To: arm design team
Subject: kick-off, compact six-axis industrial arm

We sell handling equipment through dealers, mostly to small machine shops. Their customers want a compact six-axis arm that loads lathes and mills and serves assembly jigs. We plan 400 a year.

**Work**
- It carries 6 kg with the tool flange facing down. In any attitude it carries 5 kg, centred up to 100 mm ahead of the tool face and 50 mm off its axis.
- Reach is 696 mm from the waist axis to the wrist centre. Our dealers' cell layouts use this figure.
- The waist turns through at least 300° at 350°/s or more, and the shoulder swings at 280°/s or more.
- It returns to a taught point within ±0.03 mm.
- It holds its pose with the power off. Hard stops on the first five axes hold against full drive torque.

**Fit**
- The tool face follows ISO 9409-1-31.5-4-M5.
- The foot takes four M8 bolts on 205 x 160 mm, as on our present stands.
- The base stays within 330 x 260 mm in plan, cable plugs apart.
- The arm weighs 70 kg at most, the limit of the dealers' lift tables.
- A separate controller feeds it at up to 230 V.
- The forearm offers two air lines, eight inputs and eight outputs.

**Surroundings and service**
- Coolant mist and chips surround it, so it needs IP54, and no cable or hose may hang outside.
- A dealer's fitter must be able to regrease every gear and renew the cables on site without taking links apart.

**Money**
Aim for a factory cost of €9,000 without the controller, and no more than €150,000 of tooling. Processes and suppliers are open.

The designer's answer:

**What the load asks of each axis**

The hardest static case is the arm stretched level with 5 kg held 100 mm ahead of the tool face. With the wrist centre 611 mm from the shoulder axis and the tool face 85 mm further, the load hangs 796 mm out: 5 × 9.81 × 0.796 = 39 N m. The links add about 71 N m by estimated masses, so J2 must hold about 110 N m. J3 sees about 42 N m. At the wrist the load lies √(185² + 50²) = 192 mm from the centre, which puts 9.4 N m on J4 or J5, plus the wrist's own weight, for which J5 has 7.6 N m left. J6 sees 5 × 9.81 × 0.05 = 2.5 N m.

J1 carries no weight, only inertia: roughly 10 kg m² stretched out, rotor included.

**A one-sided arm that folds past itself**

The upper arm could be a fork round the elbow or a single beam beside it. A fork needs a second hub at each end, and it blocks the forearm's way. I choose the single beam. Its inner face lies 77 mm from the middle plane and the elbow reaches 71 mm out to that side, at a lug beside its hub, so the two pass with 6 mm between them. The J2 and J3 drives reach inward from the beam, across the middle plane, which keeps their mass near it.

J4, J5 and J6 meet in one point, which keeps the controller's sums simple. The links are 85, 280.5 and 315 mm with a 100 mm elbow offset.

**Four hollow drives, because the cables must go inside**

Housed motors beside the joints are cheap, but they push the cables off the axes and out of the arm. J1 to J4 therefore get hollow drives: a bought strain wave gear with a crossed roller bearing, a frameless motor, a brake and a ring encoder on one hollow shaft. These gears have practically no backlash, which the repeatability needs. J1 and J2 share one size, so three sets of turned parts serve four joints; that helps the cost. The J1 drive hangs inside the base column, since a motor beside it would spoil the plan size.

The largest gears may run at 4800 rpm. At 80:1 the waist would need 4667 rpm for 350°/s, almost the limit. At 50:1 it makes 401°/s at 3340 rpm. J2 needs torque more: at 50:1 its 3.6 N m motor gives 3.6 × 50 × 0.7 = 126 N m, too close to 110. At 80:1 it is rated at 150 N m and makes 321°/s at 4280 rpm.

| Axis | Needs, N m | Rated / peak, N m |
|---|---|---|
| J1 | inertia only | 120 / 280 |
| J2 | 110 | 150 / 395 |
| J3 | 42 | 72 / 175 |
| J4 | 9.4 | 20 / 58 |
| J5 | 9.4 | 17 / 29 |
| J6 | 2.5 | 5.4 / 16 |

J1's peak gives 280 / 10 = 28 rad/s², so full speed comes in a quarter of a second at best. The J2 brake holds 4 × 80 = 320 N m at the joint.

**A wrist with room for its own cables**

A J5 motor on the wrist axis would be 90 mm long before any gear, in a forearm about 120 mm wide, and would close the way for the J6 cables. It lies across the forearm instead, 123 mm behind the axis, and drives a flat 80:1 gear in one cheek by a 1:1 toothed belt. The other cheek has a hollow pivot for the cables. Ball bearings of 50 and 30 mm bore carry the wrist, 61 mm apart from middle to middle. A shim 0.15 mm thicker than its gap preloads them. The J6 motor sits inside the wrist behind a cup-type gear.

**Metal, moulds and money**

The six link bodies are sand castings in A356 aluminium, milled where drives and covers sit. Iron would add 1.7 times their weight. The arm is planned at 58 kg, so iron breaks the 70 kg limit once the castings together exceed 7 kg, which they do. Die casting gives thinner walls, but six large dies don't fit the tooling budget at 400 a year. Sand casting asks for 1.1° of draft and stock on the machined seats. The upper arm and the forearm carry stops that need more strength, so both are heat-treated to T6 before milling. That about doubles their yield, which is 85 MPa or more as cast.

Drive housings, shafts and the J5 housing, lid and pivot are turned from C45 steel, so their bearing seats keep their fit when warm. The wrist's two large outer rings sit in aluminium, and are therefore pressed in 0.045 and 0.03 mm tight. The deep covers are moulded in PC-ABS. One cap fits both motor barrels and one forearm cover fits both sides, so three moulds make five covers. Flat covers are laser-cut sheet.

**Keeping coolant out and grease in**

Covers sit on closed-cell foam, squeezed from 1.5 to 1 mm by metal spacers or moulded collars. The waist seal is the exposed one. It sits in a collar 9 mm above the deck and 1 mm under the shoulder, so no gutter collects coolant round it. A labyrinth drain empties the gear's well.

Each gear has a nipple and a relief plug that can be reached from outside or under a cover or rubber plug.

**Stops against the drives' full torque**

- J1: steel blocks let into pockets, 105 mm from the axis, take 280 / 0.105 = 2.7 kN, or about 33 MPa at the tooth's root.
- J2: a dog cast on the upper arm, under a thick rubber buffer, takes 4.5 kN at 13 mm from its root, about 17 MPa.
- J3: a cast dog in an arc groove sees about 23 MPa.
- J4: the dog has only 5 mm of radial width and would see about 170 MPa. That is all that even the T6 forearm bears, so it is a separate piece of 42CrMo4, which bears twice that even annealed.
- J5: a stepped steel pin is pressed into the cheek. Its hole sees about 80 MPa from the load. A fit of 0.04 mm would take the cheek past yield by itself, so each pin is picked to sit 0.01 mm tight. That adds a pressure of 38 MPa and as much hoop stress. Added in full, load and fit make √(118² + 118 × 38 + 38²) = 141 MPa: too much for the forearm as cast, but below the 170 MPa or so of T6.

**Cables that twist rather than bend**

The harness follows the axes of J1 to J5 and is held on each side of each of these joints. In the hollow drives a steel sleeve that turns with the output keeps it off the fast shaft; the bores are 31, 31, 26 and 21 mm from J1 to J4. At J1, 170° over a 530 mm run is 320° a metre if the twist spreads evenly. J5 is the worst: 120° over 245 mm, or 490° a metre. Each 6 mm air line becomes two 4 mm tubes through J3 and J4, which bend more tightly.

The harness parts under the upper arm's cover at four plug pairs and two air unions. A third, short harness serves the wrist. Plugs pass the drives one by one, so either long harness comes out without the other. The wrist's leads run through a narrow clip, so their plug housings at the J6 motor go on in place.

**Order of assembly**

The drives are built on the bench. J1 goes down into the base and is bolted from below; turntable, shoulder and J2 follow. The elbow receives its J3 drive before it joins the upper arm. The J4 gear is screwed to the forearm from behind, then its motor is added and both slide into the elbow. The wrist, J5 gear, belt and J6 unit come next, then the harnesses, and the covers last.

**Check against the brief**

- Payload: met as a static load, on rated torque at every axis. 6 kg with the flange down puts only 36 N m on J2.
- Reach: met, 85 + 280.5 + √(315² + 100²) = 696.0 mm. An upper arm of 280 mm would miss it by 0.5 mm.
- Waist travel: met, with 340° against 300°. Speeds: not shown. The gears allow 401°/s and 321°/s, but 750 W at 3.6 N m is only 2000 rpm, and the 350°/s and 280°/s asked need 2917 and 3733 rpm. Before release the motor's torque there must be checked, and a faster winding chosen if it falls short.
- Repeatability: to be tested.
- Holding without power: met at J1 to J4; J1 carries no weight, and the next three brakes hold 320, 128 and 40 N m. J5 and J6 have brakes in their motors, whose holding torque is still to be confirmed.
- Hard stops at full torque: met by hand calculation at J1 to J5. J5 relies on the T6 forearm and the pin's light press fit, and its stop is still to be tested.
- Tool face and foot: met, with four M5 on 31.5 mm and four M8 on 205 x 160 mm.
- Base: met, 290 x 227 mm against 330 x 260 mm.
- Mass: 58 kg planned, to be weighed.
- Supply, air and signals: met, with 200 V motors, two air outlets and two sockets of four inputs and four outputs each.
- IP54: to be tested, once the EPDM foam and hole plugs, which oil swells, are changed to NBR. No cable or hose hangs outside: met up to the forearm's sockets; a gripper's own leads run free from there, and whether that is allowed is still to be asked.
- Regreasing: met. Cable renewal: possible by layout, to be tried on the first arm.
- Cost and tooling: not costed; quotes are needed before release. Sand castings, shared drive parts and shared moulds serve them.

Weak spots:
- A full-speed runaway into the J2 stop may bring its dog past yield, so it must be inspected afterwards. A cracked dog could let the arm swing through. The T6 treatment helps, but before release the dog, the shoulder's lugs that it strikes and the J5 pin's seat, which has only a fifth in hand, must be sized for their crash loads, which are still to be worked out. The model doesn't have this yet; a broader dog may cost J2 some travel. Runaways into the other stops are to be tested.
- If the twist gathers on the axes it may double. The harnesses are wearing parts and need a life test, and the run through J3 may kink.
- The hard stops don't keep the wrist off the base. The controller must limit J2 and J3 together.

design.py (build123d, millimetres) builds the pieces and their assembly, and ends with product, the parts list, where each made piece names the folder of its shop programs. Its other words: bodies: what moves as one, the first standing still; joins: how the copies of a body hold; joints: a tree, each at 0 in the pose drawn; couples: gears, screws, belts and cables; order: each copy with the way it comes from, and how far; show: about six seconds of the product at work; stands: false if it is held, hung or bolted down; mounted: what a wall, door or bench holds; yearly: how many are made in a year; spec: the ratings, loads, sizes and flows of such a product; drives: what moves each axis; tools: tool points with their payload; harnesses: wires and cables with their ends, holds and runs, cut to length. Part 1 of 4:

FILE: design.py
"""Compact six-axis industrial arm: 6 kg payload, 696 mm reach."""

import math
from collections import defaultdict
from dataclasses import dataclass, replace
from functools import cache

from build123d import *


# ---------------------------------------------------------------- axes
# Each link has its own frame: X forward, Y to the robot's left, Z up.
J2_AHEAD, J2_HEIGHT = 85, 350
UPPER_ARM, ELBOW_OFFSET, FOREARM, WRIST = 280.5, 100, 315, 85
POSE = {"J1": -34, "J2": -45, "J3": 131, "J4": 0, "J5": 41, "J6": 0}
TRAVEL = {"J1": (-170, 170), "J2": (-92, 135), "J3": (-107, 166), "J4": (-160, 160), "J5": (-120, 120), "J6": (-360, 360)}
ORIGIN = {"J1": 0, "J2": 0, "J3": 90, "J4": 0, "J5": 0, "J6": 0}  # the angles at which the gauge pins go in
SPEED = {"J1": 401, "J2": 321, "J3": 401, "J4": 352, "J5": 450, "J6": 660}
RATIO = {"J1": 50, "J2": 80, "J3": 80, "J4": 80, "J5": 80, "J6": 50}  # the size 32 gears of J1 and J2 stay under 4800 rpm
# Rated and peak N m: the motor's torque less the drag of its seals, through the gear at 70 to 75 %, and no more than the gear bears.
TORQUE = {"J1": (120, 280), "J2": (150, 395), "J3": (72, 175), "J4": (20, 58), "J5": (17, 29), "J6": (5.4, 16)}

FOOT, FOOT_WASHER, FOOT_BOLT = 20, 1.6, 35
STAND = FOOT_BOLT - FOOT - FOOT_WASHER  # the face of the user's stand, into which the foot bolts reach

LINK = {"base": Pos(0, 0, STAND) * Rot(0, 0, -90)}
LINK["shoulder"] = LINK["base"] * Rot(0, 0, POSE["J1"])
LINK["upper arm"] = LINK["shoulder"] * Pos(J2_AHEAD, 0, J2_HEIGHT) * Rot(0, POSE["J2"], 0)
LINK["elbow"] = LINK["upper arm"] * Pos(0, 0, UPPER_ARM) * Rot(0, POSE["J3"] - 90, 0)
LINK["forearm"] = LINK["elbow"] * Pos(FOREARM, 0, ELBOW_OFFSET) * Rot(POSE["J4"], 0, 0)
LINK["wrist"] = LINK["forearm"] * Rot(0, POSE["J5"], 0)
LINK["flange"] = LINK["wrist"] * Rot(POSE["J6"], 0, 0)


def facing(way, x=0, y=0, z=0, turn=0):
    """A plane through a point that looks along "+X", "-Y" and so on."""
    normal = Vector(*(int(way[0] + "1") * (axis == way[1]) for axis in "XYZ"))
    return Plane(Plane((x, y, z), (0, 1, 0) if way[1] == "X" else (1, 0, 0), normal).location * Rot(0, 0, turn))


def polar(radius, angle):
    return radius * math.cos(math.radians(angle)), radius * math.sin(math.radians(angle))


def circle_of(pcd, count, first=0):
    return tuple(polar(pcd / 2, first + 360 * k / count) for k in range(count))


def grid_of(xs, ys):
    return tuple((x, y) for x in xs for y in ys)


def clocked(plane, angle):
    return Plane(plane.location * Rot(0, 0, angle))


# ---------------------------------------------------------------- screwed joints
PITCH = {3: 0.5, 4: 0.7, 5: 0.8, 6: 1, 8: 1.25}
CLEARANCE = {3: 3.4, 4: 4.5, 5: 5.5, 6: 6.6, 8: 9}
COUNTERBORE = {3: 6.5, 4: 8, 5: 10, 6: 11, 8: 15}
CAP_HEAD = {3: (5.5, 2.5), 4: (7, 3), 5: (8.5, 4), 6: (10, 5), 8: (13, 6)}  # ISO 4762: head, socket
BUTTON_HEAD = {3: (5.7, 2, 1.65), 4: (7.6, 2.5, 2.2)}  # ISO 7380: head, socket, height
WASHER = {4: (9, 0.8), 5: (10, 1), 6: (12, 1.6)}  # ISO 7089: outside, thickness


@dataclass(frozen=True, eq=False)
class Bolts:
    """A pattern of screws. The threads start in `face`, which looks toward the heads."""
    face: Plane
    spots: tuple
    size: int
    length: int
    grip: float = 0
    standard: str = "ISO4762"
    wall: float = 0  # tapped right through a wall of this thickness

    @property
    def thread_depth(self):
        return self.wall or math.ceil(self.length - self.grip + 1.5 * PITCH[self.size])

    @property
    def drill_depth(self):
        return self.wall or self.thread_depth + math.ceil(2 * PITCH[self.size])

    def places(self, height=0):
        return [self.face.location * Pos(x, y, height) for x, y in self.spots]

    def on(self, face):
        return replace(self, face=face)


# ---------------------------------------------------------------- grease ways
# Each gear has a nipple, and a relief plug that is taken out while it is greased.
GREASE = "strain wave gear grease SK-1A, NLGI 2"
GREASE_WAY, GREASE_EYE, GREASE_DEPTH, GREASE_NOTCH, NOTCH_R = 3, 3.5, 4, 18, 3
GUN_HOLE, PLUG_LENGTH = 15, 8  # the grease gun's way through a casting, and the rubber plug in it


@dataclass(frozen=True)
class Port:
    """A way square to a gear's axis, `offset` beside the radius at `angle`. It runs from a thread at `mouth` in to `end`, where it opens into the gear."""
    angle: float
    mouth: float
    end: float
    offset: float = 0
    size: int = 6

    @property
    def eye(self):
        return tuple((Rot(0, 0, self.angle) * Pos(self.end, self.offset)).position)[:2]

    def thread(self, plane):
        face = Plane(clocked(plane, self.angle).location * facing("+X", self.mouth, self.offset).location)
        return Bolts(face, ((0, 0),), self.size, self.size - 1)


# ---------------------------------------------------------------- hollow drives of J1 to J4
PILOT, LEAD_IN = 3, 0.5
TIGHT, JOURNAL_TIGHT, SEAT_FREE = 0.02, 0.01, 0.02  # on diameter: a press fit; a k5 journal; a G6 seat, in which the outer ring slides
DRIVE_FLANGE, FRONT_WALL, BELL, ENCODER, REGISTER = 10, 14, 10, 16, 1.5
BEARING_WIDTH, SEAL_WIDTH, SEAL_WALL, SPRING_ROOM = 7, 4, 1, 2
SHAFT_NOSE, NOSE_SEAL, GENERATOR = 3.5, 4.5, 12  # depths of the shaft's tip and of its seal; length of the wave generator
SNAP_RING, SNAP_GROOVE, SNAP_HEIGHT, SNAP_PLAY = 1.5, 0.7, 2.3, 0.1
KEY, KEY_LENGTH, KEY_SEAT = 3, 8, 1.8  # DIN 6885 A
DOWEL, DOWEL_LENGTH, DOWEL_ANGLE, DRIFT_D = 3, 12, 105, 6
PIN, PIN_LENGTH, BIG_PIN, BIG_PIN_LENGTH = 5, 12, 8, 24
DIAMOND_LAND, DIAMOND_WAIST, DIAMOND_FREE = 0.2, 0.7, 0.02  # a diamond pin's head: its two lands and its waist as shares of the diameter, and its play; its hole may lie 0.05 off
DIAMOND_TIGHT, PIN_COLLAR, COLLAR_SINK = 0.01, (1, 1), (1.5, 1.2)  # its shank is n6; its collar and the counterbore for it: diameter over the pin's, and height
POST_LENGTH, POST_FLATS = 45, 8
SLEEVE_WALL, SLEEVE_GAP, SLEEVE_NOSE, BUSH_SEAT, BUSH_NOSE = 1, 0.5, 1, 4, 6


@dataclass(frozen=True)
class Drive:
    """A strain wave gear with a built-in motor. Its output face is z = 0; depths run toward -z."""
    size: int
    ring_d: float
    ring_length: float
    ring_pcd: float
    ring_screw: int
    gear_length: float
    can_d: float
    tie_pcd: float
    tie_count: int
    tie_screw: int
    tie_length: int
    flange_d: float
    mount_pcd: float
    mount_screw: int
    mount_count: int
    stator_d: float
    stator_length: float
    rotor_d: float
    shaft_d: float
    sleeve_d: float
    brake_d: float
    brake_length: float
    lead_d: float
    pin_angle: float
    ports: tuple  # the grease inlet, then the relief

    @property
    def seat(self):
        return self.gear_length + DRIVE_FLANGE

    @property
    def stator_from(self):
        return self.gear_length + FRONT_WALL + 2

    @property
    def can_end(self):
        return self.stator_from + self.stator_length + PILOT + 1

    @property
    def bell_end(self):
        return self.can_end + BELL

    @property
    def rear(self):
        return self.bell_end + self.brake_length + ENCODER

    @property
    def generator(self):
        return self.gear_length - 3 - GENERATOR, self.gear_length - 3

    @property
    def brake_hub(self):
        return self.bell_end + 1, self.rear - ENCODER - 1

    @property
    def encoder_hub(self):
        return self.brake_hub[1] + SNAP_RING, self.rear - BUSH_SEAT - 1

    @property
    def keys(self):
        return sum(self.generator) / 2, sum(self.brake_hub) / 2

    @property
    def bearing_ring(self):
        return self.gear_length + FRONT_WALL - BEARING_WIDTH

    @property
    def snap_rings(self):
        """The depths of their rear faces: one ring on each side of the wave generator, one ahead of the front bearing, and one on each side of the brake's hub."""
        return [self.generator[0], self.generator[1] + SNAP_RING, self.bearing_ring, self.brake_hub[0], self.brake_hub[1] + SNAP_RING]

    @property
    def bearing_d(self):
        return self.shaft_d + 12

    @property
    def seat_d(self):
        return self.bearing_d + SEAT_FREE

    @property
    def journal_d(self):
        return self.shaft_d + JOURNAL_TIGHT

    @property
    def seal_d(self):
        return self.shaft_d + 7

    @property
    def lead_r(self):
        return (self.stator_d + self.bearing_d) / 4 + (self.size > 20) * 1.5

    @property
    def ties(self):
        return Bolts(facing("-Z", z=-self.gear_length), circle_of(self.tie_pcd, self.tie_count, 180 / self.tie_count), self.tie_screw, self.tie_length, self.bell_end - self.gear_length)

    @property
    def brake_screws(self):
        return Bolts(facing("-Z", z=-self.bell_end), circle_of(2 * self.lead_r, 3), 3, 40, self.brake_length + ENCODER, wall=BELL + PILOT)

    @property
    def post(self):
        return Bolts(facing("-Z", z=-self.bell_end), ((-self.tie_pcd / 2, 0),), 5, 8, wall=BELL)

    @property
    def encoder_screw(self):
        return Bolts(facing("-X", -self.journal_d / 2 - 3, 0, -self.encoder_hub[0] - 2.5), ((0, 0),), 3, 3, standard="ISO4026", wall=3.2)

    @property
    def mount_pins(self):
        return circle_of(self.mount_pcd, 2, self.pin_angle)

    @property
    def dowel(self):
        return polar(self.ring_pcd / 2, DOWEL_ANGLE)

    @property
    def back_face_d(self):
        return self.mount_pcd + WASHER[self.mount_screw][0] + 2

    def port_threads(self, output):
        return [port.thread(output.offset(-self.gear_length - GREASE_DEPTH)) for port in self.ports]

    def gun_hole_floor(self, port, d):
        """Above the port's mouth: where a hole of this size has broken right through into the gear's well."""
        return math.floor(math.sqrt(((self.ring_d + RING_GAP) / 2) ** 2 - (abs(port.offset) + d / 2) ** 2)) - port.mouth

    def mounts(self, output, bulkhead):
        """From behind the casting's bulkhead into the drive's flange."""
        face = Plane(output.location * facing("-Z", z=-self.seat).location)
        return Bolts(face, circle_of(self.mount_pcd, self.mount_count, 180 / self.mount_count), self.mount_screw, 2 * bulkhead, bulkhead, wall=DRIVE_FLANGE + PILOT)

    def outputs(self, output, length, grip):
        return Bolts(output, circle_of(self.ring_pcd, 12), self.ring_screw, length, grip)


LARGE = Drive(size=32, ring_d=142, ring_length=24, ring_pcd=132, ring_screw=6, gear_length=36, can_d=110, tie_pcd=100, tie_count=12, tie_screw=5, tie_length=90,
              flange_d=138, mount_pcd=123, mount_screw=6, mount_count=12, stator_d=85, stator_length=45, rotor_d=58, shaft_d=40, sleeve_d=33, brake_d=88, brake_length=18, lead_d=7,
              pin_angle=90, ports=tuple(Port(angle, mouth=67, end=34) for angle in (180, 240)))
MEDIUM = Drive(size=25, ring_d=110, ring_length=20, ring_pcd=102, ring_screw=4, gear_length=30, can_d=86, tie_pcd=77, tie_count=12, tie_screw=4, tie_length=70,
               flange_d=109, mount_pcd=98, mount_screw=5, mount_count=6, stator_d=69, stator_length=35, rotor_d=48, shaft_d=35, sleeve_d=28, brake_d=67, brake_length=18, lead_d=5,
               pin_angle=60, ports=tuple(Port(angle, mouth=52, end=27) for angle in (0, 180)))
SMALL = Drive(size=20, ring_d=90, ring_length=17, ring_pcd=84, ring_screw=3, gear_length=26, can_d=70, tie_pcd=63, tie_count=8, tie_screw=3, tie_length=65,
              flange_d=89, mount_pcd=80, mount_screw=4, mount_count=6, stator_d=57, stator_length=28, rotor_d=42, shaft_d=30, sleeve_d=23, brake_d=56, brake_length=16, lead_d=4,
              pin_angle=0, ports=tuple(Port(90, mouth=35, end=4, offset=side * 22.5) for side in (1, -1)))
RING_GAP = 3  # on diameter, between a gear's ring and the casting round it
BACK_FACE = 6  # width of the cut behind a bulkhead, on which the drive's screws bear

# ---------------------------------------------------------------- seals
FOAM, PACKING = 1.5, 1  # a cover's foam gasket: free, and squeezed down to its spacers
SPACER_D = {3: 6, 4: 7}
RUBBER, RUBBER_SET = 1, 0.8  # flat rubber seals: free and squeezed
LIMITER_D, LIMITER_BOSS_D = {3: 4.4, 4: 5.5}, {3: 6.4, 4: 7.5}  # steel sleeves that take the screws' load in the moulded covers
O_RING_D, CORD, O_GROOVE = 78, 2, (3, 1.5)  # in the turntable's face; the groove's width and depth
J1_SEAL = (165, 175, 5)  # the lip seal on the turntable's rim: shaft, bore, width

# ---------------------------------------------------------------- stops and origin marks
OVERRUN = 3  # degrees from the controller's limit to a stop's buffer
GAUGE_D, GAUGE_DEPTH = 4, 6  # a joint is at its origin when a gauge pin lies in the notches or holes of both its links


@dataclass(frozen=True, eq=False)
class ArcStop:
    """An arc groove in `face` that ends in two pockets with pads. A dog of the other link runs in it; angles count from the groove's middle."""
    joint: str
    face: Plane
    radius: float
    middle: float
    dog: float  # its radial width
    dog_arc: float
    pad: float  # its thickness
    pad_arc: float
    pad_r: float  # how far out the pockets reach
    overrun: float = OVERRUN

    @property
    def width(self):
        return self.dog + 1

    @property
    def depth(self):
        return self.pad + 0.5

    @property
    def dog_height(self):
        return self.pad + 1

    @property
    def end(self):
        low, high = TRAVEL[self.joint]
        return (high - low + self.dog_arc) / 2 + self.overrun

    def path(self):
        return Edge.make_three_point_arc(*(polar(self.radius, self.middle + side * (self.end + self.pad_arc / 2)) for side in (-1, 0, 1)))

    def pad_places(self):
        """The second pad is the first turned over."""
        first, second = (clocked(self.face, self.middle + side * self.end).location * Pos(0, 0, -self.depth) for side in (1, -1))
        return [first, second * Pos(0, 0, self.pad) * Rot(180, 0, 0)]


# ---------------------------------------------------------------- base
DRAFT = 1.1
FOOT_FRONT, FOOT_REAR, FOOT_HALF = 116, -125, 112
DATUM_FRONT, DATUM_SIDE, DATUM_HALF, DATUM_HEIGHT = 120, 115, 68, 17
RELIEF_HALF, RELIEF = 42, 3
COLUMN_HALF, NICHE_TOP, COLLAR_FROM, DECK, DECK_REAR = 98, 95, 210, 240, -168
TABLE_R, J1_HEIGHT = 89, 234
UPSTAND_R, UPSTAND_TOP = 91, 249  # the collar on the deck, which holds the J1 seal close under the shoulder
TABLE_WELL = J1_HEIGHT - PILOT - 1
HATCH_D, HATCH_SEAT_D, HATCH_SEAT = 150, 180, 6
BRIDGE_X, BRIDGE_WIDTH, BRIDGE_FROM, BRIDGE_TO, BASE_FLOOR = -36, 22, 8, 20, 18
SADDLE_GRIP = 2
BASE_SADDLE = Bolts(facing("+Z", BRIDGE_X, 0, BRIDGE_TO, turn=90), ((0, 0),), 3, 8, SADDLE_GRIP, "ISO7380", wall=BRIDGE_TO - BRIDGE_FROM)
PANEL_X, PANEL_Z, PANEL_SIZE, PANEL, WINDOW = -128, 92, (136, 140), 2, (108, 116)
J1_OUT, BULKHEAD = facing("+Z", z=J1_HEIGHT, turn=60), 10
J1_MOUNTS = LARGE.mounts(J1_OUT, BULKHEAD)
J1_OPEN_SPOTS = [spot for spot, place in zip(J1_MOUNTS.spots, J1_MOUNTS.places()) if abs(place.position.X - BRIDGE_X) > BRIDGE_WIDTH]  # clear of the bridge below them
WELL_DRAIN, DRAIN_SEAT_D = Bolts(facing("-Y", 0, 2 - COLUMN_HALF, J1_HEIGHT - LARGE.seat), ((0, 0),), 6, 6), 12  # level with the floor of the gear's well
DRAIN_LENGTH = -WELL_DRAIN.face.origin.Y - LARGE.flange_d / 2 - 2
GUN_PLUG_TOP = {"J1": 37, "J2": 13, "J3": 16, "J4": 25}  # above the mouths of the grease ports
FOOT_BOLTS = Bolts(Plane.XY, grid_of((-102.5, 102.5), (-80, 80)), 8, FOOT_BOLT, FOOT)
FOOT_SEAT, FOOT_SEAT_FROM, FOOT_SEAT_R = 16.4, 71, 5
FOOT_PINS, FOOT_PIN_D = grid_of((98,), (-100, 100)), 6
LIFT_THREADS = Bolts(facing("-Z"), grid_of((-86,), (-102, 102)), 8, 12, wall=FOOT + 1)
DECK_THREADS = Bolts(facing("+Z", z=DECK), grid_of((60,), (-84, 84)) + grid_of((-12,), (-99, 99)), 6, 8)
HATCH_SCREWS = Bolts(facing("-Z", z=HATCH_SEAT), circle_of(166, 6), 4, 10, 2, "ISO7380")
PANEL_SCREWS = Bolts(facing("-X", PANEL_X, 0, PANEL_Z), grid_of((-61, 61), (-62, 0, 62)), 4, 10, PANEL)
STOP_R, STOP_FOOT, STOP_SUNK, STOP_CORNER = 105, (26, 48), 12, 6  # the J1 stop blocks stand in pockets
STOP_TOOTH, STOP_FLANK, STOP_PAD = 8.5, 2.7, (24, 7.5, 4)  # the tooth's height, the angle of its radial flanks, and the rubber on them
STOP_SCREWS = Bolts(facing("+Z", -STOP_R, 0, DECK - STOP_SUNK, turn=180), grid_of((0,), (-14, 14)), 8, 16, 3.8)
BASE_EARTH, EARTH_SEAT_D = Bolts(facing("-Z", BRIDGE_X + 19.5, -45, 14), ((0, 0),), 4, 8, wall=9), 16

# ---------------------------------------------------------------- shoulder
TABLE_FROM, TABLE_TO, TABLE_SPIGOT_D, TABLE_PCD, SKIRT_R = 250, 275, 70, 150, 124
BARREL_FROM, BARREL_TO, BARREL_R, BARREL_ROOM_R = -82, 83, 78, 68
CAP_R, CAP_LENGTH, CAP_WALL, CAP_SPOTS = 74, 36, 3, circle_of(112, 3)
NECK_REAR, NECK_WALL, NECK_HALF, NECK_WINDOW, NECK_COVER = -71, 15, 50, (52, 40), (76, 56)
J2_Y = 103
J2_OUT = facing("+Y", J2_AHEAD, J2_Y, J2_HEIGHT)
J2_MOUNTS = LARGE.mounts(J2_OUT, BULKHEAD)
J1_RING = LARGE.outputs(facing("+Z", z=J1_HEIGHT, turn=75), 20, 9)
TABLE_BOLTS = Bolts(facing("+Z", z=TABLE_FROM), tuple(polar(TABLE_PCD / 2, side * a) for a in (30, 95, 128) for side in (1, -1)), 8, 30, 21)
PLUG_TOP = 425
DOG_SCREWS = STOP_SCREWS.on(facing("-Z", STOP_R, 0, TABLE_FROM + STOP_SUNK))
TABLE_PINS = tuple(polar(TABLE_PCD / 2, side * 60) for side in (1, -1))
J1_GAUGE, GAUGE_EAR = (0, -98), (16, 12)  # the pin drops through an ear of the shoulder into the deck; the ear's width and height
# A dog cast on the upper arm wears a buffer, which meets two lugs on the barrel: radii, and angles from the dog's middle
J2_DOG_R, J2_DOG_HALF, J2_DOG_LEAN, J2_BUFFER_R, J2_BUFFER_HALF, J2_BUFFER = (81, 96), 12, 6, (80.5, 99), 25, 25
J2_LUG_R, J2_LUG_ARCS = 94, (26, 14)
J2_GAUGE = (-BARREL_R - 0.5, 0)
EARTH_LUG = 60  # its angle in a barrel's mouth
SHOULDER_CAP_SCREWS = Bolts(facing("-Y", J2_AHEAD, BARREL_FROM, J2_HEIGHT), CAP_SPOTS, 4, 10, CAP_WALL)
SHOULDER_EARTH = Bolts(SHOULDER_CAP_SCREWS.face, (polar(math.hypot(*CAP_SPOTS[0]), EARTH_LUG),), 4, 8)
NECK_SCREWS = Bolts(facing("-X", NECK_REAR, 0, 311), grid_of((-32, 32), (-20, 20)), 4, 10, 2, "ISO7380")
JIG_FLAT_FROM = 58
JIG_THREADS = Bolts(facing("+X", J2_AHEAD + BARREL_R - 1.5, 70, J2_HEIGHT), ((0, -9), (0, 9)), 4, 4, wall=8)
BARREL_SCREW, SMALL_SEAT_D = Bolts(facing("+Z", 62, -22, 423), ((0, 0),), 3, 6, wall=11), 8  # blanks a thread for the user's cable clip

# ---------------------------------------------------------------- upper arm
HUB_FROM, BEAM_FROM, BEAM_TO, BEAM_HALF = 84, 77, 150, 44.5
ELBOW_HUB_FROM, ELBOW_HUB_R = 72, 69
CHANNEL_HALF, CHANNEL_FLOOR, HUB_FLOOR, RIB_TOP, RIBS = 31, 89, 114, 120, (100, 192)
ARM_COVER = 1.5
J3_Y = 91
J2_RING = LARGE.outputs(facing("+Y", y=J2_Y), 20, 7)
J3_RING = MEDIUM.outputs(facing("+Y", 0, J3_Y, UPPER_ARM, turn=165), 30, 20)
ARM_SCREWS = Bolts(facing("+Y", 0, BEAM_TO, UPPER_ARM / 2), grid_of((-38, 38), (-144, -48, 48, 144)), 4, 10, ARM_COVER, "ISO7380")
ARM_SADDLES = Bolts(facing("+Y", y=RIB_TOP), tuple((0, -z) for z in RIBS), 3, 8, SADDLE_GRIP, "ISO7380")
ARM_EARTH = Bolts(facing("+Y", 0, RIB_TOP, 86), grid_of((-16, 16), (0,)), 4, 8)  # one for each harness
UNION_SIZE, UNION_PITCH = (20, 30, 10), 10  # the air lines' Y unions lie one on the other, on a post between the ribs
UNION_SCREW = Bolts(facing("+Y", 0, 124, sum(RIBS) / 2), ((0, 0),), 3, 25, 2 * UNION_SIZE[2])
CABLE_EDGE_R = 5  # where the cables turn into the channel
J2_STOP_FACE = facing("-Y", y=HUB_FROM)
J2_DOG_FACE = clocked(J2_STOP_FACE, 90 + J2_DOG_LEAN)
J3_STOP = ArcStop("J3", facing("-Y", 0, ELBOW_HUB_FROM, UPPER_ARM), radius=62, middle=90, dog=8, dog_arc=24, pad=12, pad_arc=19, pad_r=73)
J3_GAUGE = (-ELBOW_HUB_R - 0.5, 0)

# ---------------------------------------------------------------- elbow
BLOCK_FRONT, BLOCK_REAR, BLOCK_HALF, ROOF_DROP = 87, -78, 66, 5
HALF_HEIGHT, BODY_HALF, COVER_HALF, BEVEL = 54, 43, 59, 15  # the section that elbow and forearm share
DRUM_FROM, DRUM_DROP, DRUM_ROOM_R = -95, 7, 67
TAIL, TAIL_WALL = -134, 2.5
J3_OUT, J4_OUT, J4_BULKHEAD = facing("+Y", y=J3_Y), facing("+X", 91, 0, ELBOW_OFFSET, turn=90), 8
J3_MOUNTS, J4_MOUNTS = MEDIUM.mounts(J3_OUT, BULKHEAD), SMALL.mounts(J4_OUT, J4_BULKHEAD)
ELBOW_CAP_SCREWS = SHOULDER_CAP_SCREWS.on(facing("-Y", 0, DRUM_FROM, -DRUM_DROP))
TAIL_SCREWS = Bolts(facing("-X", BLOCK_REAR, 0, ELBOW_OFFSET), grid_of((-56, 56), (-30, 40)), 4, 30, 22)
LUG_THREAD = Bolts(facing("+Y", 70, ELBOW_HUB_FROM - 1, 30), ((0, 0),), 4, 6)
DRUM_RECESS, DRUM_RECESS_D, NIPPLE_HOLE = facing("+X", 67, J3_Y - MEDIUM.gear_length - GREASE_DEPTH), 16, 7  # the long grease nipple of J3 stands in it
ROOF_PAD, ROOF_PAD_FROM, ROOF_PAD_HALF = 3, 68, 24  # on the roof, at each side of the J4 seam
ELBOW_EARTH = SHOULDER_EARTH.on(ELBOW_CAP_SCREWS.face)
J3_SEAM = facing("+Y", y=ELBOW_HUB_FROM - 1)
J3_DOG_FACE = clocked(J3_SEAM, -sum(TRAVEL["J3"]) / 2)
J4_STOP = ArcStop("J4", facing("+X", BLOCK_FRONT, 0, ELBOW_OFFSET), radius=49, middle=0, dog=5, dog_arc=9, pad=12, pad_arc=9, pad_r=55.5, overrun=2)
J4_GAUGE = (-COVER_HALF - 0.6, 0)

# ---------------------------------------------------------------- forearm
ROOT, ROOT_TO, TAPER_FROM, NOSE_X, NOSE_HALF, NOSE = -227, -216, -85, 31, 44, 48
FORK_HALF, FORK_FROM = 35, -86
BAY_FROM, BAY_TO, BAY_HALF, WEB_FROM = -210, -96, 44.5, -160
PERCH_X, PERCH_SIZE, PERCH_TOP, PERCH_EYE = -177, (14, 10), -10, 6  # the rib to which the harness is tied
PERCH_AXIS = facing("+Y", PERCH_X, 0, PERCH_TOP - PERCH_EYE - 1)
COVER_WALL, COVER_RIM = 2.5, 3
BELT_CENTRES, BELT_TEETH, BELT_PITCH, BELT_WIDTH = 123, 24, 3, 6  # HTD 3M
PULLEY_D, PULLEY_FLANGE_D, PULLEY_WIDTH, PULLEY_BORE, PULLEY_FROM = 22.2, 26, 9, 8, 47.5
PULLEY_GROOVE, PULLEY_ROOT_D, SET_SCREW_Z = 2, 19.8, 5
J4_CLOCK = 15  # keeps the gear's threads out of the covers' lands
J4_FACE, J4_SEAT = facing("+X", ROOT), facing("+X", ROOT + PILOT, turn=J4_CLOCK)
J4_RING = SMALL.outputs(facing("-X", ROOT + PILOT, turn=-J4_CLOCK), 25, SMALL.ring_length)  # from behind, through the gear's ring
J4_DOG_FOOT, J4_DOG_SUNK, J4_DOG_CORNER = (10, 28), 5, 3  # the steel dog of the J4 stop lies in a pocket
J4_DOG_R = J4_STOP.radius + (J4_DOG_FOOT[0] - J4_STOP.dog) / 2
J4_DOG_SCREWS = Bolts(facing("-X", ROOT + J4_DOG_SUNK, J4_DOG_R), grid_of((0,), (-9, 9)), 3, 8, 2, wall=ROOT_TO - ROOT - J4_DOG_SUNK)
SIDE_SPOTS = grid_of((-193, TAPER_FROM), (-48.5, 48.5)) + ((42, 0),)
SIDE_SCREWS = [Bolts(facing(way, y=side * BODY_HALF), SIDE_SPOTS, 3, 8, COVER_RIM) for way, side in (("+Y", 1), ("-Y", -1))]
BELT_SIDE, CABLE_SIDE = SIDE_SCREWS[1].face, SIDE_SCREWS[0].face
# J5 is built round a flat size 17 gear set, 60 x 12.5. Heights count outward from the belt side's cheek
J5_SET_D, J5_SET_LENGTH, J5_SPLINE, J5_CUP_D, J5_BOSS_D, J5_BOSS = 60, 12.5, 5, 43.2, 27.2, 1.7
J5_CASE_D, J5_FLANGE_D, J5_FLANGE, J5_FLAT, J5_LID, J5_FACE = 64, 77, 3, 36, 3, 31.5
J5_PAD_D, TIP_RELIEF_D = 28, 9
J5_SET_TOP = J5_FACE - BODY_HALF + J5_SET_LENGTH
J5_BEARING, PIVOT_BEARING = (50, 65, BEARING_WIDTH), (30, 42, BEARING_WIDTH)  # bore, outside, width
J5_SEAT_D, PIVOT_RING_SEAT_D = J5_BEARING[1] - 0.045, PIVOT_BEARING[1] - 0.03  # in aluminium, tight until 70 K warmer; the fits take up most of the bearings' C4 play
J5_JOURNAL_D = J5_BEARING[0] - 0.015  # ground to g5: it slides into the inner ring, which nothing can back once the wrist is in the fork
J5_PRELOAD = 0.15  # the shim is so much thicker than its gap: it spreads the cheeks, which press on both bearings with about 100 N
LID_BEARING, TIP_BEARING, LID_BEARING_Z, TIP_BEARING_Z = (8, 16, 5), (5, 11, 5), -2, -15
J5_CASE_SCREWS = Bolts(BELT_SIDE, circle_of(70, 8)[1:], 3, 10, J5_FLANGE, wall=BODY_HALF - FORK_HALF)
J5_SPLINE_SCREWS = Bolts(facing("+Z", z=J5_SET_TOP - J5_SPLINE), circle_of(54, 8), 3, 12, J5_SPLINE + J5_LID, wall=5)
J5_PORTS = [Bolts(facing("+Z", 0, y, J5_SET_TOP + J5_LID), ((0, 0),), 4, J5_LID, wall=J5_LID) for y in (-18, 18)]
MOTOR_PLATE, MOTOR_PLATE_SIZE = 3, (48, 84)
PLATE_SCREWS = Bolts(facing("-Y", -BELT_CENTRES, -BODY_HALF), grid_of((-15, 15), (-36, 36)), 3, 10, MOTOR_PLATE, wall=BODY_HALF - FORK_HALF)
SERVO_FLANGE, SERVO_LIP, SERVO_BODY, SERVO_PILOT_D, SERVO_SPOTS = 40, 5, 38, 30, circle_of(46, 4, 45)
J5_MOTOR_SCREWS = Bolts(facing("-Z"), SERVO_SPOTS, 4, 8, SERVO_LIP, wall=MOTOR_PLATE)
PIVOT_SEAT_D, PIVOT_BORE, PIVOT_FLANGE_D, PIVOT_FLANGE, PIVOT_SHIM = 33, 25, 49, 2, 0.3
PIVOT_SCREWS = Bolts(CABLE_SIDE, circle_of(42, 4, 45), 3, 8, PIVOT_FLANGE, "ISO7380", wall=BODY_HALF - FORK_HALF)
CHEEK_SADDLE = Bolts(facing("+Y", -66, BODY_HALF, -16, turn=90), ((0, 0),), 3, 8, SADDLE_GRIP, "ISO7380", wall=BODY_HALF - FORK_HALF)
FOREARM_EARTH = Bolts(CABLE_SIDE, ((-90, 28), (-90, 12)), 4, 8)
ROOF = facing("+Z", z=HALF_HEIGHT - 1)
HAND_SPOTS, HAND_D, HAND_SEAT_D = grid_of((-185,), (-14, 14)), 18, 25
AIR_SPOTS, AIR_D, AIR_SEAT_D = grid_of((-112,), (-26, 26)), 12, 16
ROOF_SCREWS = Bolts(ROOF, grid_of((-203,), (-18, 18)), 3, 6, wall=HALF_HEIGHT - 1 - BAY_HALF)  # they blank the threads for a valve block

# ---------------------------------------------------------------- wrist
WRIST_FRONT, WRIST_PLATE, WRIST_HALF, RIDGE = 50, 8, 34, 46
WRIST_SECTION = ((21, RIDGE), (33, 20), (33, -20), (21, -RIDGE), (-21, -RIDGE), (-33, -20), (-33, 20), (-21, RIDGE))
RIDGE_X, RIDGE_SLOT, RIDGE_COVER = -14, (78, 24), (100, 34)
J6_CASE_D, J6_HUB_D, J6_FACE = 68, 56, 73
J6_NOSE_D, J6_NOSE, PLATE_BOSS_D, PLATE_BOSS = 51, 11, 57, 10  # the cup gear reaches back into a boss of the wrist plate
COLLAR_D, COLLAR_TO = 64, 79
TOOL_D, TOOL_RECESS_D, TOOL_RECESS, TOOL_PCD, TOOL_PIN_D = 40, 20, 6, 31.5, 5  # ISO 9409-1-31.5-4-M5
J5_HUB_SCREWS = Bolts(facing("-Y", y=-J5_FACE), circle_of(19.5, 8), 4, 10, J5_BOSS, wall=9.5)
J5_STOP = ArcStop("J5", facing("+Y", y=WRIST_HALF), radius=29, middle=90, dog=8, dog_arc=16, pad=4, pad_arc=34, pad_r=33.5)
J5_PIN_SHANK, J5_PIN_TIGHT = 12, 0.01  # the stop pin is stepped, to spread its load in the cheek, and picked to its hole for this light fit
J5_PIN_SPOT, J5_GAUGE = circle_of(2 * J5_STOP.radius, 2, J5_STOP.middle)
WRIST_EARTH = Bolts(facing("+Z", 16.5, 0, 38), ((0, 0),), 4, 8, wall=7)
RIDGE_SCREWS = Bolts(facing("+Z", RIDGE_X, 0, RIDGE), grid_of((-45.5, 45.5), (-12.5, 12.5)), 3, 8, 2)
WRIST_SCREWS = Bolts(facing("+X", WRIST_FRONT), grid_of((-16, 16), (-40, 40)), 4, 16, WRIST_PLATE)
WRIST_DOWELS, J6_GAUGE = ((0, -41), (0, 41)), (-8, -41)  # the J6 origin jig reaches from this hole to the flange's pin hole
WRIST_JIG_THREADS = Bolts(facing("+Z", 42, 0, RIDGE), grid_of((0,), (-10, 10)), 3, 3)
J6_PORTS, J6_WAY, J6_CHANNEL = (Port(-90, mouth=RIDGE, end=24, offset=8, size=4), Port(180, mouth=33, end=25.5, size=4)), 2.5, 1.5  # channels lead round the gear's nose
J6_PORT_THREADS = [port.thread(WRIST_SCREWS.face.offset(WRIST_PLATE / 2)) for port in J6_PORTS]
J6_MOTOR_SCREWS = Bolts(facing("-X", WRIST_FRONT - PLATE_BOSS), SERVO_SPOTS, 4, 12, SERVO_LIP, wall=PLATE_BOSS + WRIST_PLATE - J6_NOSE)
J6_CASE_SCREWS = Bolts(facing("-X", WRIST_FRONT + WRIST_PLATE), circle_of(60, 4, 30) + circle_of(60, 4, 60), 3, 10, 4.5)
FLANGE_SCREWS = Bolts(facing("+X", J6_FACE), circle_of(49, 6, 30), 3, 6, 2.5)
FLANGE_DOWEL, FLANGE_DOWEL_SHANK, FLANGE_DOWEL_HEAD = (-24.5, 0), 5, 3.5  # tight in the tool flange, and a push fit in the gear
TOOL_THREADS = Bolts(facing("+Z", z=WRIST - J6_FACE), circle_of(TOOL_PCD, 4, 45), 5, 8, wall=WRIST - J6_FACE)

# ---------------------------------------------------------------- features that many pieces share
ON_BASE = (Align.CENTER, Align.CENTER, Align.MIN)
CUT = Mode.SUBTRACT


def rounds(plane, d, z0, z1, spots=((0, 0),), mode=Mode.ADD):
    """Cylinders square to a plane, between two heights."""
    with Locations(*(plane.location * Pos(x, y, min(z0, z1)) for x, y in spots)):
        Cylinder(d / 2, abs(z1 - z0), align=ON_BASE, mode=mode)


def bore(plane, d, z0, z1, spots=((0, 0),)):
    rounds(plane, d, z0, z1, spots, CUT)


def seat(plane, d, mouth, floor):
    """A bore with a lead-in chamfer at its mouth."""
    bore(plane, d, mouth, floor)
    with Locations(plane.location * Pos(0, 0, mouth) * Rot(180 * (floor < mouth), 0, 0)):
        Cone(d / 2 + LEAD_IN, d / 2, LEAD_IN, align=ON_BASE, mode=CUT)


def tapped(*patterns):
    for bolts in patterns:
        bore(bolts.face, bolts.size, 0, -bolts.thread_depth, bolts.spots)
        if not bolts.wall:
            bore(bolts.face, bolts.size - PITCH[bolts.size], 0, -bolts.drill_depth, bolts.spots)


def cleared(bolts, sunk=0):
    """Clearance holes, with counterbores that rise `sunk` above the heads' seats."""
    bore(bolts.face, CLEARANCE[bolts.size], 0, bolts.grip, bolts.spots)
    if sunk:
        bore(bolts.face, COUNTERBORE[bolts.size], bolts.grip, bolts.grip + sunk, bolts.spots)


def turned(profile, plane=Plane.XY, mode=Mode.ADD):
    """Revolves corners (radius, height) or (radius, height, chamfer) about the plane's normal."""
    with BuildSketch(Plane.XZ) as half:
        Polygon(*chamfered(profile), align=None)
    add(plane.location * Solid.revolve(half.sketch.face(), 360, Axis.Z), mode=mode)


def chamfered(profile):
    points = []
    for before, corner, after in zip([profile[-1], *profile], profile, [*profile[1:], profile[0]]):
        if len(corner) == 2:
            points.append(corner)
            continue
        for other in (before, after):
            share = corner[2] / math.dist(corner[:2], other[:2])
            points.append((corner[0] + share * (other[0] - corner[0]), corner[1] + share * (other[1] - corner[1])))
    return points


def outline(points, radius=0):
    with BuildSketch() as sketch:
        area = sum(a[0] * b[1] - a[1] * b[0] for a, b in zip(points, [*points[1:], points[0]]))
        Polygon(*(points if area > 0 else points[::-1]), align=None)
        if radius:
            fillet(sketch.vertices(), radius)
    return sketch.face()


def oblong(x0, x1, y0, y1, radius=0):
    return outline([(x0, y0), (x1, y0), (x1, y1), (x0, y1)], radius)


def centred(size, radius=0):
    return oblong(-size[0] / 2, size[0] / 2, -size[1] / 2, size[1] / 2, radius)


def prism(face, plane, z0, z1):
    return Solid.extrude(plane.offset(z0).location * face, plane.z_dir * (z1 - z0))


def across(face, y0, y1):
    """A side view (x, z) extruded along Y."""
    return prism(face, Plane.XZ, -y1, -y0)


def drafted(points, half):
    """A side view extruded to both sides of the parting y = 0, with the foundry's draft."""
    middle = Plane.XZ.location * outline(points).outer_wire()
    side = middle.offset_2d(-half * math.tan(math.radians(DRAFT)), kind=Kind.INTERSECTION)
    return Solid.make_loft([Pos(0, -half, 0) * side, middle, Pos(0, half, 0) * side], ruled=True)


def crown(half):
    """How far a drafted face rises from its edge to the parting."""
    return round(half * math.tan(math.radians(DRAFT)), 1)


def mouth_lugs(bolts):
    """Lugs inside a barrel's mouth, which take the cap's screws and the earth screw"""
    return [prism(oblong(math.hypot(*CAP_SPOTS[0]) - 7, 80, -7, 7, 6), Plane(bolts.face.location * Rot(0, 0, a)), -15, 0) for a in (0, 120, 240, EARTH_LUG)]


def drive_seat(drive, output, mouth, bulkhead):
    """The well for a drive's gear and flange, the pilot for its can, the face for its screws and the holes for its two dowels."""
    seat(output, drive.ring_d + RING_GAP, mouth, -drive.seat)
    seat(output, drive.can_d, -drive.seat, -drive.seat - bulkhead)
    bore(output, drive.back_face_d, -drive.seat - bulkhead, -drive.seat - bulkhead - BACK_FACE)
    cleared(drive.mounts(output, bulkhead))
    bore(output, PIN, -drive.seat, -drive.seat - bulkhead, drive.mount_pins)


def collar_sink(face, d, spot, way):
    """The counterbore for a diamond pin's collar. The mating piece covers it, so the pin can't work out"""
    bore(face, d + COLLAR_SINK[0], 0, way * COLLAR_SINK[1], [spot])


def drilled(plane, d, top, floor):
    """A hole that ends in the drill's point."""
    turned([(0, top), (d / 2, top), (d / 2, floor), (0, floor - 0.3 * d)], plane, CUT)


def gun_holes(drive, output, sizes=(GUN_HOLE, GUN_HOLE)):
    """Through the casting to a drive's two grease ports"""
    for port, mouth, d in zip(drive.ports, drive.port_threads(output), sizes):
        drilled(mouth.face, d, 60, drive.gun_hole_floor(port, d))


def ring_seat(drive, face, mouth, top):
    """The pilot for a gear's ring, with its dowel hole and the way for the cables."""
    seat(face, drive.ring_d, mouth, 0)
    bore(face, drive.sleeve_d - 2 * SLEEVE_WALL, 0, top)
    bore(face, DOWEL, 0, top, [drive.dowel])


def rounded_mouth(plane, d, radius):
    """Rounds the edge of a hole that ends in this plane."""
    with BuildSketch(Plane.XZ) as corner:
        Rectangle(d / 2 + radius, radius, align=(Align.MIN, Align.MAX))
        with Locations((d / 2 + radius, -radius)):
            Circle(radius, mode=CUT)
    add(plane.location * Solid.revolve(corner.sketch.face(), 360, Axis.Z), mode=CUT)


def arc_slot(path, width):
    with BuildSketch() as slot:
        SlotArc(path, width)
    return slot.face()


def sector(r0, r1, a0, a1, inset=0):
    inner, outer = ([polar(r, a) for a in (a0 + math.degrees(math.asin(inset / r)), (a0 + a1) / 2, a1 - math.degrees(math.asin(inset / r)))] for r in (r0 + inset, r1 - inset))
    with BuildSketch() as sketch:
        with BuildLine():
            ThreePointArc(*outer)
            Line(outer[2], inner[2])
            ThreePointArc(*inner[::-1])
            Line(inner[0], outer[0])
        make_face()
    return sketch.face()


def drafted_dog(face, r0, r1, half, height):
    """A sector that stands on a face, with the foundry's draft."""
    return Solid.make_loft([face.offset(z).location * sector(r0, r1, -half, half, inset).outer_wire() for z, inset in ((0, 0), (height, crown(height) + 0.1))], ruled=True)


def dog_outline(stop):
    return sector(stop.radius - stop.dog / 2, stop.radius + stop.dog / 2, -stop.dog_arc / 2, stop.dog_arc / 2)


def pad_outline(stop, less=0):
    """The dog strikes the side on the x axis. The corners that lie outside the groove are round."""
    with BuildSketch() as sketch:
        add(sector(stop.radius - stop.width / 2 + less, stop.pad_r - less, 0, stop.pad_arc))
        fillet([v for v in sketch.vertices() if v.Y > 1 or v.X > stop.radius + stop.width / 2 + 1], stop.dog / 2)
    return sketch.face()


def stop_groove(stop):
    add(prism(arc_slot(stop.path(), stop.width), stop.face, -stop.depth, 0), mode=CUT)
    for place, floor in zip(stop.pad_places(), (0, stop.pad - stop.depth)):
        add(prism(pad_outline(stop), Plane(place), floor, floor + stop.depth), mode=CUT)


def stop_pocket(foot=STOP_FOOT, corner=STOP_CORNER):
    return centred([size + 0.05 for size in foot], corner)


# ---------------------------------------------------------------- castings
def column_plan():
    with BuildSketch() as plan:
        with BuildLine():
            ThreePointArc((84, -77), (102, 0), (84, 77))
            for side in (1, -1):
                Line((84, side * 77), (73, side * 87))
                RadiusArc((73, side * 87), (8, side * COLUMN_HALF), -side * 215)
                Polyline((8, side * COLUMN_HALF), (FOOT_REAR + 1, side * COLUMN_HALF), (FOOT_REAR + 1 - crown(COLUMN_HALF), 0))
        make_face()
    return plan.face()


def bowed_plan(front, corner, facet, flank, rear):
    """A bowed front and two bowed flanks that meet in narrow facets."""
    with BuildSketch() as plan:
        with BuildLine():
            ThreePointArc((corner[0], -corner[1]), (front, 0), corner)
            for side in (1, -1):
                a, b, c, d = ((x, side * y) for x, y in (corner, facet, flank, rear))
                Line(a, b)
                ThreePointArc(b, c, d)
            Line(rear, (rear[0], -rear[1]))
        make_face()
    return plan.face()


def niche():
    """The recess in the left flank that clears the rear foot bolt."""
    with BuildPart() as recess:
        with BuildSketch():
            with BuildLine():
                ThreePointArc((-10, 99), (-52, 88), (-88, 68))
                Polyline((-88, 68), (-116, 68), (-117, 99), (-10, 99))
            make_face()
        extrude(amount=NICHE_TOP + 5)
        split(bisect_by=Plane((0, COLUMN_HALF, NICHE_TOP), z_dir=(0, -0.05, 1)), keep=Keep.BOTTOM)
    return recess.part


@cache
def base_skin():
    with BuildPart() as skin:
        extrude(column_plan(), DECK, dir=(0, 0, 1))
        add([niche(), niche().mirror(Plane.XZ)], mode=CUT)
        # foot, with its datum pads
        with BuildPart():
            with BuildSketch() as plan:
                rise = crown(FOOT_HALF)
                Polygon((FOOT_FRONT + rise, 0), (FOOT_FRONT, FOOT_HALF), (FOOT_REAR, FOOT_HALF), (FOOT_REAR - rise, 0), (FOOT_REAR, -FOOT_HALF), (FOOT_FRONT, -FOOT_HALF), align=None)
                fillet([v for v in plan.vertices() if abs(v.Y) > 1], 8)
            extrude(amount=2 * FOOT)
            add(drafted([(-200, -10), (200, -10), (200, FOOT + rise), (-200, FOOT + rise)], 120), mode=Mode.INTERSECT)
            add(drafted([(110, -5), (130, -5), (130, DATUM_HEIGHT + 1), (110, DATUM_HEIGHT + 1)], DATUM_HALF) & prism(oblong(0, DATUM_FRONT, -99, 99), Plane.XY, 0, FOOT))
            add(Solid.make_loft([Plane.XZ.offset(y).location * oblong(-w, w, 0, h).outer_wire() for y, w, h in ((110, 36, DATUM_HEIGHT + 2), (DATUM_SIDE, 34, DATUM_HEIGHT))]))
        # collar, rear deck and the pad of the connector panel
        collar = prism(bowed_plan(110, (83, 86), (73, 94), (-5, 108), (-95, 96)), Plane.XY, COLLAR_FROM - 5, DECK)
        add(collar & drafted([(-200, COLLAR_FROM - 1), (200, COLLAR_FROM - 1), (200, 300), (-200, 300)], 120))
        add(drafted([(-110, 150), (DECK_REAR - 2, 219), (DECK_REAR - 2, 250), (-110, 250)], COLUMN_HALF))
        split(bisect_by=Plane.XY.offset(DECK), keep=Keep.BOTTOM)
        add(Solid.make_loft([PANEL_SCREWS.face.offset(z).location * centred((PANEL_SIZE[0] + more, PANEL_SIZE[1] + more)).outer_wire() for z, more in ((-6, 6), (0, 2))]))
    return skin.part

@cache
def base_room():
    ceiling = J1_MOUNTS.face.origin.Z - BULKHEAD
    with BuildPart() as room:
        add(prism(bowed_plan(91, (75, 69), (66, 77), (-10, 86), (-113, 60)), Plane.XY, BASE_FLOOR, ceiling))
        wall = Pos(4, -11, 11) * niche()
        add([wall, wall.mirror(Plane.XZ)], mode=CUT)
        add(across(outline([(-20, NICHE_TOP + 11), (-20, 172), (-85, 172), (-85, 224), (-157, 224), (-114, 172), (-114, NICHE_TOP + 11)], 4), -87, 87))
        rounds(Plane.XY, HATCH_D, 0, BASE_FLOOR)
        add(across(oblong(BRIDGE_X - BRIDGE_WIDTH / 2, BRIDGE_X + BRIDGE_WIDTH / 2, BRIDGE_FROM, BRIDGE_TO, 3), -90, 90), mode=CUT)
        add(prism(oblong(-16, 7, -7, 7, 6), BASE_EARTH.face, -BASE_EARTH.wall, 2), mode=CUT)
        add(prism(oblong(-STOP_R - 10, -80, -23, 23, 6), Plane.XY, DECK - 35, DECK), mode=CUT)  # boss under the stop block
        add(prism(centred(WINDOW, 8), PANEL_SCREWS.face, -25, 0))
    return room.part


def make_base():
    with BuildPart() as base:
        add(base_skin())
        add(base_room(), mode=CUT)
        turned([(0, DECK), (UPSTAND_R, DECK), (UPSTAND_R, UPSTAND_TOP, UPSTAND_R - TABLE_R), (0, UPSTAND_TOP)])
        seat(Plane.XY, J1_SEAL[1], UPSTAND_TOP, UPSTAND_TOP - J1_SEAL[2])
        bore(Plane.XY, J1_SEAL[0] + RING_GAP, UPSTAND_TOP, TABLE_WELL)
        drive_seat(LARGE, J1_OUT, TABLE_WELL - J1_OUT.origin.Z, BULKHEAD)
        gun_holes(LARGE, J1_OUT)
        bore(WELL_DRAIN.face, DRAIN_SEAT_D, 0, 5)
        bore(WELL_DRAIN.face, WELL_DRAIN.size - PITCH[WELL_DRAIN.size], 0, -DRAIN_LENGTH)
        bore(Plane.XY, HATCH_SEAT_D, 0, HATCH_SEAT)
        Box(300, 2 * RELIEF_HALF, RELIEF, align=ON_BASE, mode=CUT)
        cleared(FOOT_BOLTS)
        for x, y in FOOT_BOLTS.spots:
            with BuildSketch(facing("+Y" if y > 0 else "-Y", x, math.copysign(FOOT_SEAT_FROM, y), FOOT + FOOT_SEAT_R)):
                SlotCenterToCenter(FOOT_SEAT, 2 * FOOT_SEAT_R)
            extrude(amount=50, mode=CUT)
        bore(Plane.XY, FOOT_PIN_D, 0, FOOT + 3, FOOT_PINS)
        add(prism(stop_pocket(), STOP_SCREWS.face, 0, STOP_SUNK), mode=CUT)
        bore(DECK_THREADS.face, GAUGE_D, 0, -GAUGE_DEPTH, [J1_GAUGE])
        bore(BASE_EARTH.face, EARTH_SEAT_D, 0, 3)
        tapped(LIFT_THREADS, DECK_THREADS, HATCH_SCREWS, PANEL_SCREWS, STOP_SCREWS, BASE_SADDLE, BASE_EARTH, WELL_DRAIN)
    return base.part


def stop_lug(limit, way, arc):
    """A lug on the barrel, whose radial face meets the upper arm's buffer past that limit of J2. The front one runs out into the skirt."""
    angle = 90 + J2_DOG_LEAN - limit - way * (OVERRUN + J2_BUFFER_HALF)
    corners = [polar(BARREL_R - 4, angle), polar(J2_LUG_R, angle), polar(J2_LUG_R, angle - way * arc), polar(BARREL_R - 4, angle - way * (arc + 18))]
    end = outline([(J2_AHEAD + x, J2_HEIGHT + z) for x, z in corners]).outer_wire()
    return Solid.make_loft([Plane.XZ.location * end.offset_2d(crown(BARREL_TO), kind=Kind.INTERSECTION), Plane.XZ.offset(-BARREL_TO).location * end.offset_2d(0.01, kind=Kind.INTERSECTION)])


@cache
def shoulder_skin():
    with BuildPart() as skin:
        rounds(Plane.XY, 2 * TABLE_R, TABLE_FROM, TABLE_TO + 5)
        add(drafted([(-99, 240), (99, 240), (99, TABLE_TO + 1), (-99, TABLE_TO + 1)], 99), mode=Mode.INTERSECT)
        turned([(0, BARREL_FROM), (CAP_R, BARREL_FROM), (BARREL_R + crown(BARREL_TO), 0), (BARREL_R, BARREL_TO), (0, BARREL_TO)], J2_OUT.offset(-J2_Y))
        # the skirt under the barrel carries the J1 stop dog
        with BuildSketch(Plane.XY.offset(TABLE_FROM)):
            with BuildLine():
                ThreePointArc(polar(SKIRT_R, -40), (SKIRT_R, 0), polar(SKIRT_R, 22))
                Polyline(polar(SKIRT_R, 22), (36, 72), (32, 0), (36, -72), polar(SKIRT_R, -40))
            make_face()
        extrude(amount=48)
        add([stop_lug(*lug) for lug in zip(TRAVEL["J2"], (-1, 1), J2_LUG_ARCS)])
        half, top = GAUGE_EAR[0] / 2, TABLE_FROM + GAUGE_EAR[1]
        add(Solid.make_loft([Plane.XZ.offset(-y).location * oblong(-half - more, half + more, TABLE_FROM, top + more).outer_wire() for y, more in ((3 - TABLE_R, 0.5), (J1_GAUGE[1] - 6, 0))]))
        # neck
        neck = drafted([(NECK_REAR + 1, 260), (NECK_REAR + 1, 346), (40, 394), (70, 330), (70, 260)], NECK_HALF)
        add(neck.fillet(9, [e for e in neck.edges() if abs(e.center().Y) > NECK_HALF - 1 and e.center().X < 0 and e.center().Z > 270]))
        add(Solid.make_loft([NECK_SCREWS.face.offset(z).location * centred((NECK_COVER[0] + more, NECK_COVER[1] + more)).outer_wire() for z, more in ((-4, 4), (0, 2))]))
    return skin.part


@cache
def shoulder_room():
    with BuildPart() as room:
        rounds(J2_OUT, 2 * BARREL_ROOM_R, BARREL_FROM - J2_Y, -LARGE.seat - BULKHEAD)
        add(mouth_lugs(SHOULDER_CAP_SCREWS), mode=CUT)
        add(across(outline([(NECK_REAR + NECK_WALL, 266), (NECK_REAR + NECK_WALL, 341), (45, 385), (45, 300), (34, 266)], 6), -40, 40))
        rounds(Plane.XY, TABLE_SPIGOT_D - 12, TABLE_FROM, 270)
        add(prism(centred(NECK_WINDOW, 6), NECK_SCREWS.face, -NECK_WALL - 5, 0))
    return room.part


def make_shoulder():
    with BuildPart() as shoulder:
        add(shoulder_skin())
        add(shoulder_room(), mode=CUT)
        drive_seat(LARGE, J2_OUT, BARREL_TO - J2_Y, BULKHEAD)
        gun_holes(LARGE, J2_OUT)
        seat(Plane.XY, TABLE_SPIGOT_D, TABLE_FROM, TABLE_FROM + PILOT + 1)
        bore(TABLE_BOLTS.face, BIG_PIN, 0, BIG_PIN_LENGTH / 2 + 1, TABLE_PINS)
        add(prism(stop_pocket(), DOG_SCREWS.face, 0, STOP_SUNK), mode=CUT)
        bore(clocked(TABLE_BOLTS.face, -ORIGIN["J1"]), GAUGE_D, 0, GAUGE_EAR[1] + 1, [J1_GAUGE])
        bore(J2_OUT.offset(BARREL_TO - J2_Y), GAUGE_D, 0, -GAUGE_DEPTH, [J2_GAUGE])
        cleared(TABLE_BOLTS, sunk=8)
        bore(TABLE_BOLTS.face, COUNTERBORE[8], TABLE_BOLTS.grip, 190, TABLE_BOLTS.spots[:2])  # the key's way to the two front bolts
        add(prism(oblong(JIG_FLAT_FROM - JIG_THREADS.face.origin.Y, 20, -30, 30), JIG_THREADS.face, 0, 5), mode=CUT)  # flat for the origin jig
        bore(BARREL_SCREW.face, SMALL_SEAT_D, 0, 6)
        tapped(SHOULDER_CAP_SCREWS, NECK_SCREWS, DOG_SCREWS, JIG_THREADS, SHOULDER_EARTH, BARREL_SCREW)
    return shoulder.part


def beam_outline(y, half, z0=0, z1=UPPER_ARM):
    with BuildSketch(facing("+Y", 0, y, (z0 + z1) / 2)) as sketch:
        SlotCenterToCenter(z1 - z0, 2 * half, rotation=90)
    return sketch.sketch.face()


@cache
def upper_arm_skin():
    widest = BEAM_HALF + crown(BEAM_TO - HUB_FROM)
    with BuildPart() as skin:
        loft([beam_outline(HUB_FROM, widest), beam_outline(BEAM_TO, BEAM_HALF)], ruled=True)
        add(Solid.make_loft([Plane.XZ.offset(-y).location * oblong(-half, half, z, UPPER_ARM).outer_wire() for y, half, z in ((HUB_FROM, widest, 94), (BEAM_FROM, widest - 0.3, 98))]))
        turned([(0, HUB_FROM), (J2_BUFFER_R[1] + 1, HUB_FROM), (J2_BUFFER_R[1] + 2, BEAM_FROM), (0, BEAM_FROM)], facing("+Y"), CUT)
        add(drafted_dog(J2_DOG_FACE, *J2_DOG_R, J2_DOG_HALF, J2_BUFFER + 1))
        turned([(0, HUB_FROM), (BARREL_R + 0.3, HUB_FROM), (BARREL_R - 0.3, 111), (43, 142), (0, 142)], facing("+Y"))
        turned([(0, ELBOW_HUB_FROM), (ELBOW_HUB_R, ELBOW_HUB_FROM), (ELBOW_HUB_R + 0.3, HUB_FROM), (ELBOW_HUB_R, 98), (43, 138), (0, 138)], facing("+Y", z=UPPER_ARM))
    return skin.part


@cache
def upper_arm_room():
    """The cable channel, with two pockets and the bosses for tie mounts, earth and air unions"""
    with BuildPart() as room:
        loft([beam_outline(HUB_FLOOR, CHANNEL_HALF - 1.3), beam_outline(BEAM_TO, CHANNEL_HALF)], ruled=True)
        for z0, z1 in ((RIBS[0] + 9, RIBS[1] - 9), (RIBS[1] + 9, 217)):
            add(Solid.make_loft([Plane.XZ.offset(-y).location * oblong(-28 + less, 28 - less, z0 + less, z1 - less, 7 - less).outer_wire() for y, less in ((HUB_FLOOR, 0), (CHANNEL_FLOOR, 1))]))
        for place in ARM_SADDLES.places() + ARM_EARTH.places():
            turned([(0, 0), (7, 0), (8.5, HUB_FLOOR - RIB_TOP), (0, HUB_FLOOR - RIB_TOP)], Plane(place), CUT)
        foot = CHANNEL_FLOOR - UNION_SCREW.face.origin.Y
        turned([(0, 0), (5, 0), (7, foot), (0, foot)], UNION_SCREW.face, CUT)
    return room.part


def make_upper_arm():
    with BuildPart() as arm:
        add(upper_arm_skin())
        add(upper_arm_room(), mode=CUT)
        for drive, bolts, mouth in ((LARGE, J2_RING, HUB_FROM - J2_Y), (MEDIUM, J3_RING, ELBOW_HUB_FROM - J3_Y)):
            ring_seat(drive, bolts.face, mouth, 45)
            rounded_mouth(bolts.face.offset(HUB_FLOOR - bolts.face.origin.Y), drive.sleeve_d - 2 * SLEEVE_WALL, CABLE_EDGE_R)
            cleared(bolts, sunk=45)
            bore(bolts.face, DRIFT_D, DOWEL_LENGTH / 2 + 1, 45, [drive.dowel])
        stop_groove(J3_STOP)
        for face, spot in ((J2_STOP_FACE, J2_GAUGE), (J3_STOP.face, J3_GAUGE)):
            bore(face, GAUGE_D, 0, -GAUGE_DEPTH, [spot])
        tapped(ARM_SCREWS, ARM_SADDLES, ARM_EARTH, UNION_SCREW)
    return arm.part


def block_section(x, half, low_half, low, drop):
    """The elbow block across J4: a flat roof, bevelled shoulders and upright sides."""
    side = [(BODY_HALF, HALF_HEIGHT - drop - 0.4), (half, HALF_HEIGHT - BEVEL), (half, -low), (low_half, 0.6 - HALF_HEIGHT)]
    points = [(0, HALF_HEIGHT - drop + 0.5), *side, (0, -HALF_HEIGHT - 0.6), *((-y, z) for y, z in side[::-1])]
    return facing("+X", x, 0, ELBOW_OFFSET).location * outline(points)
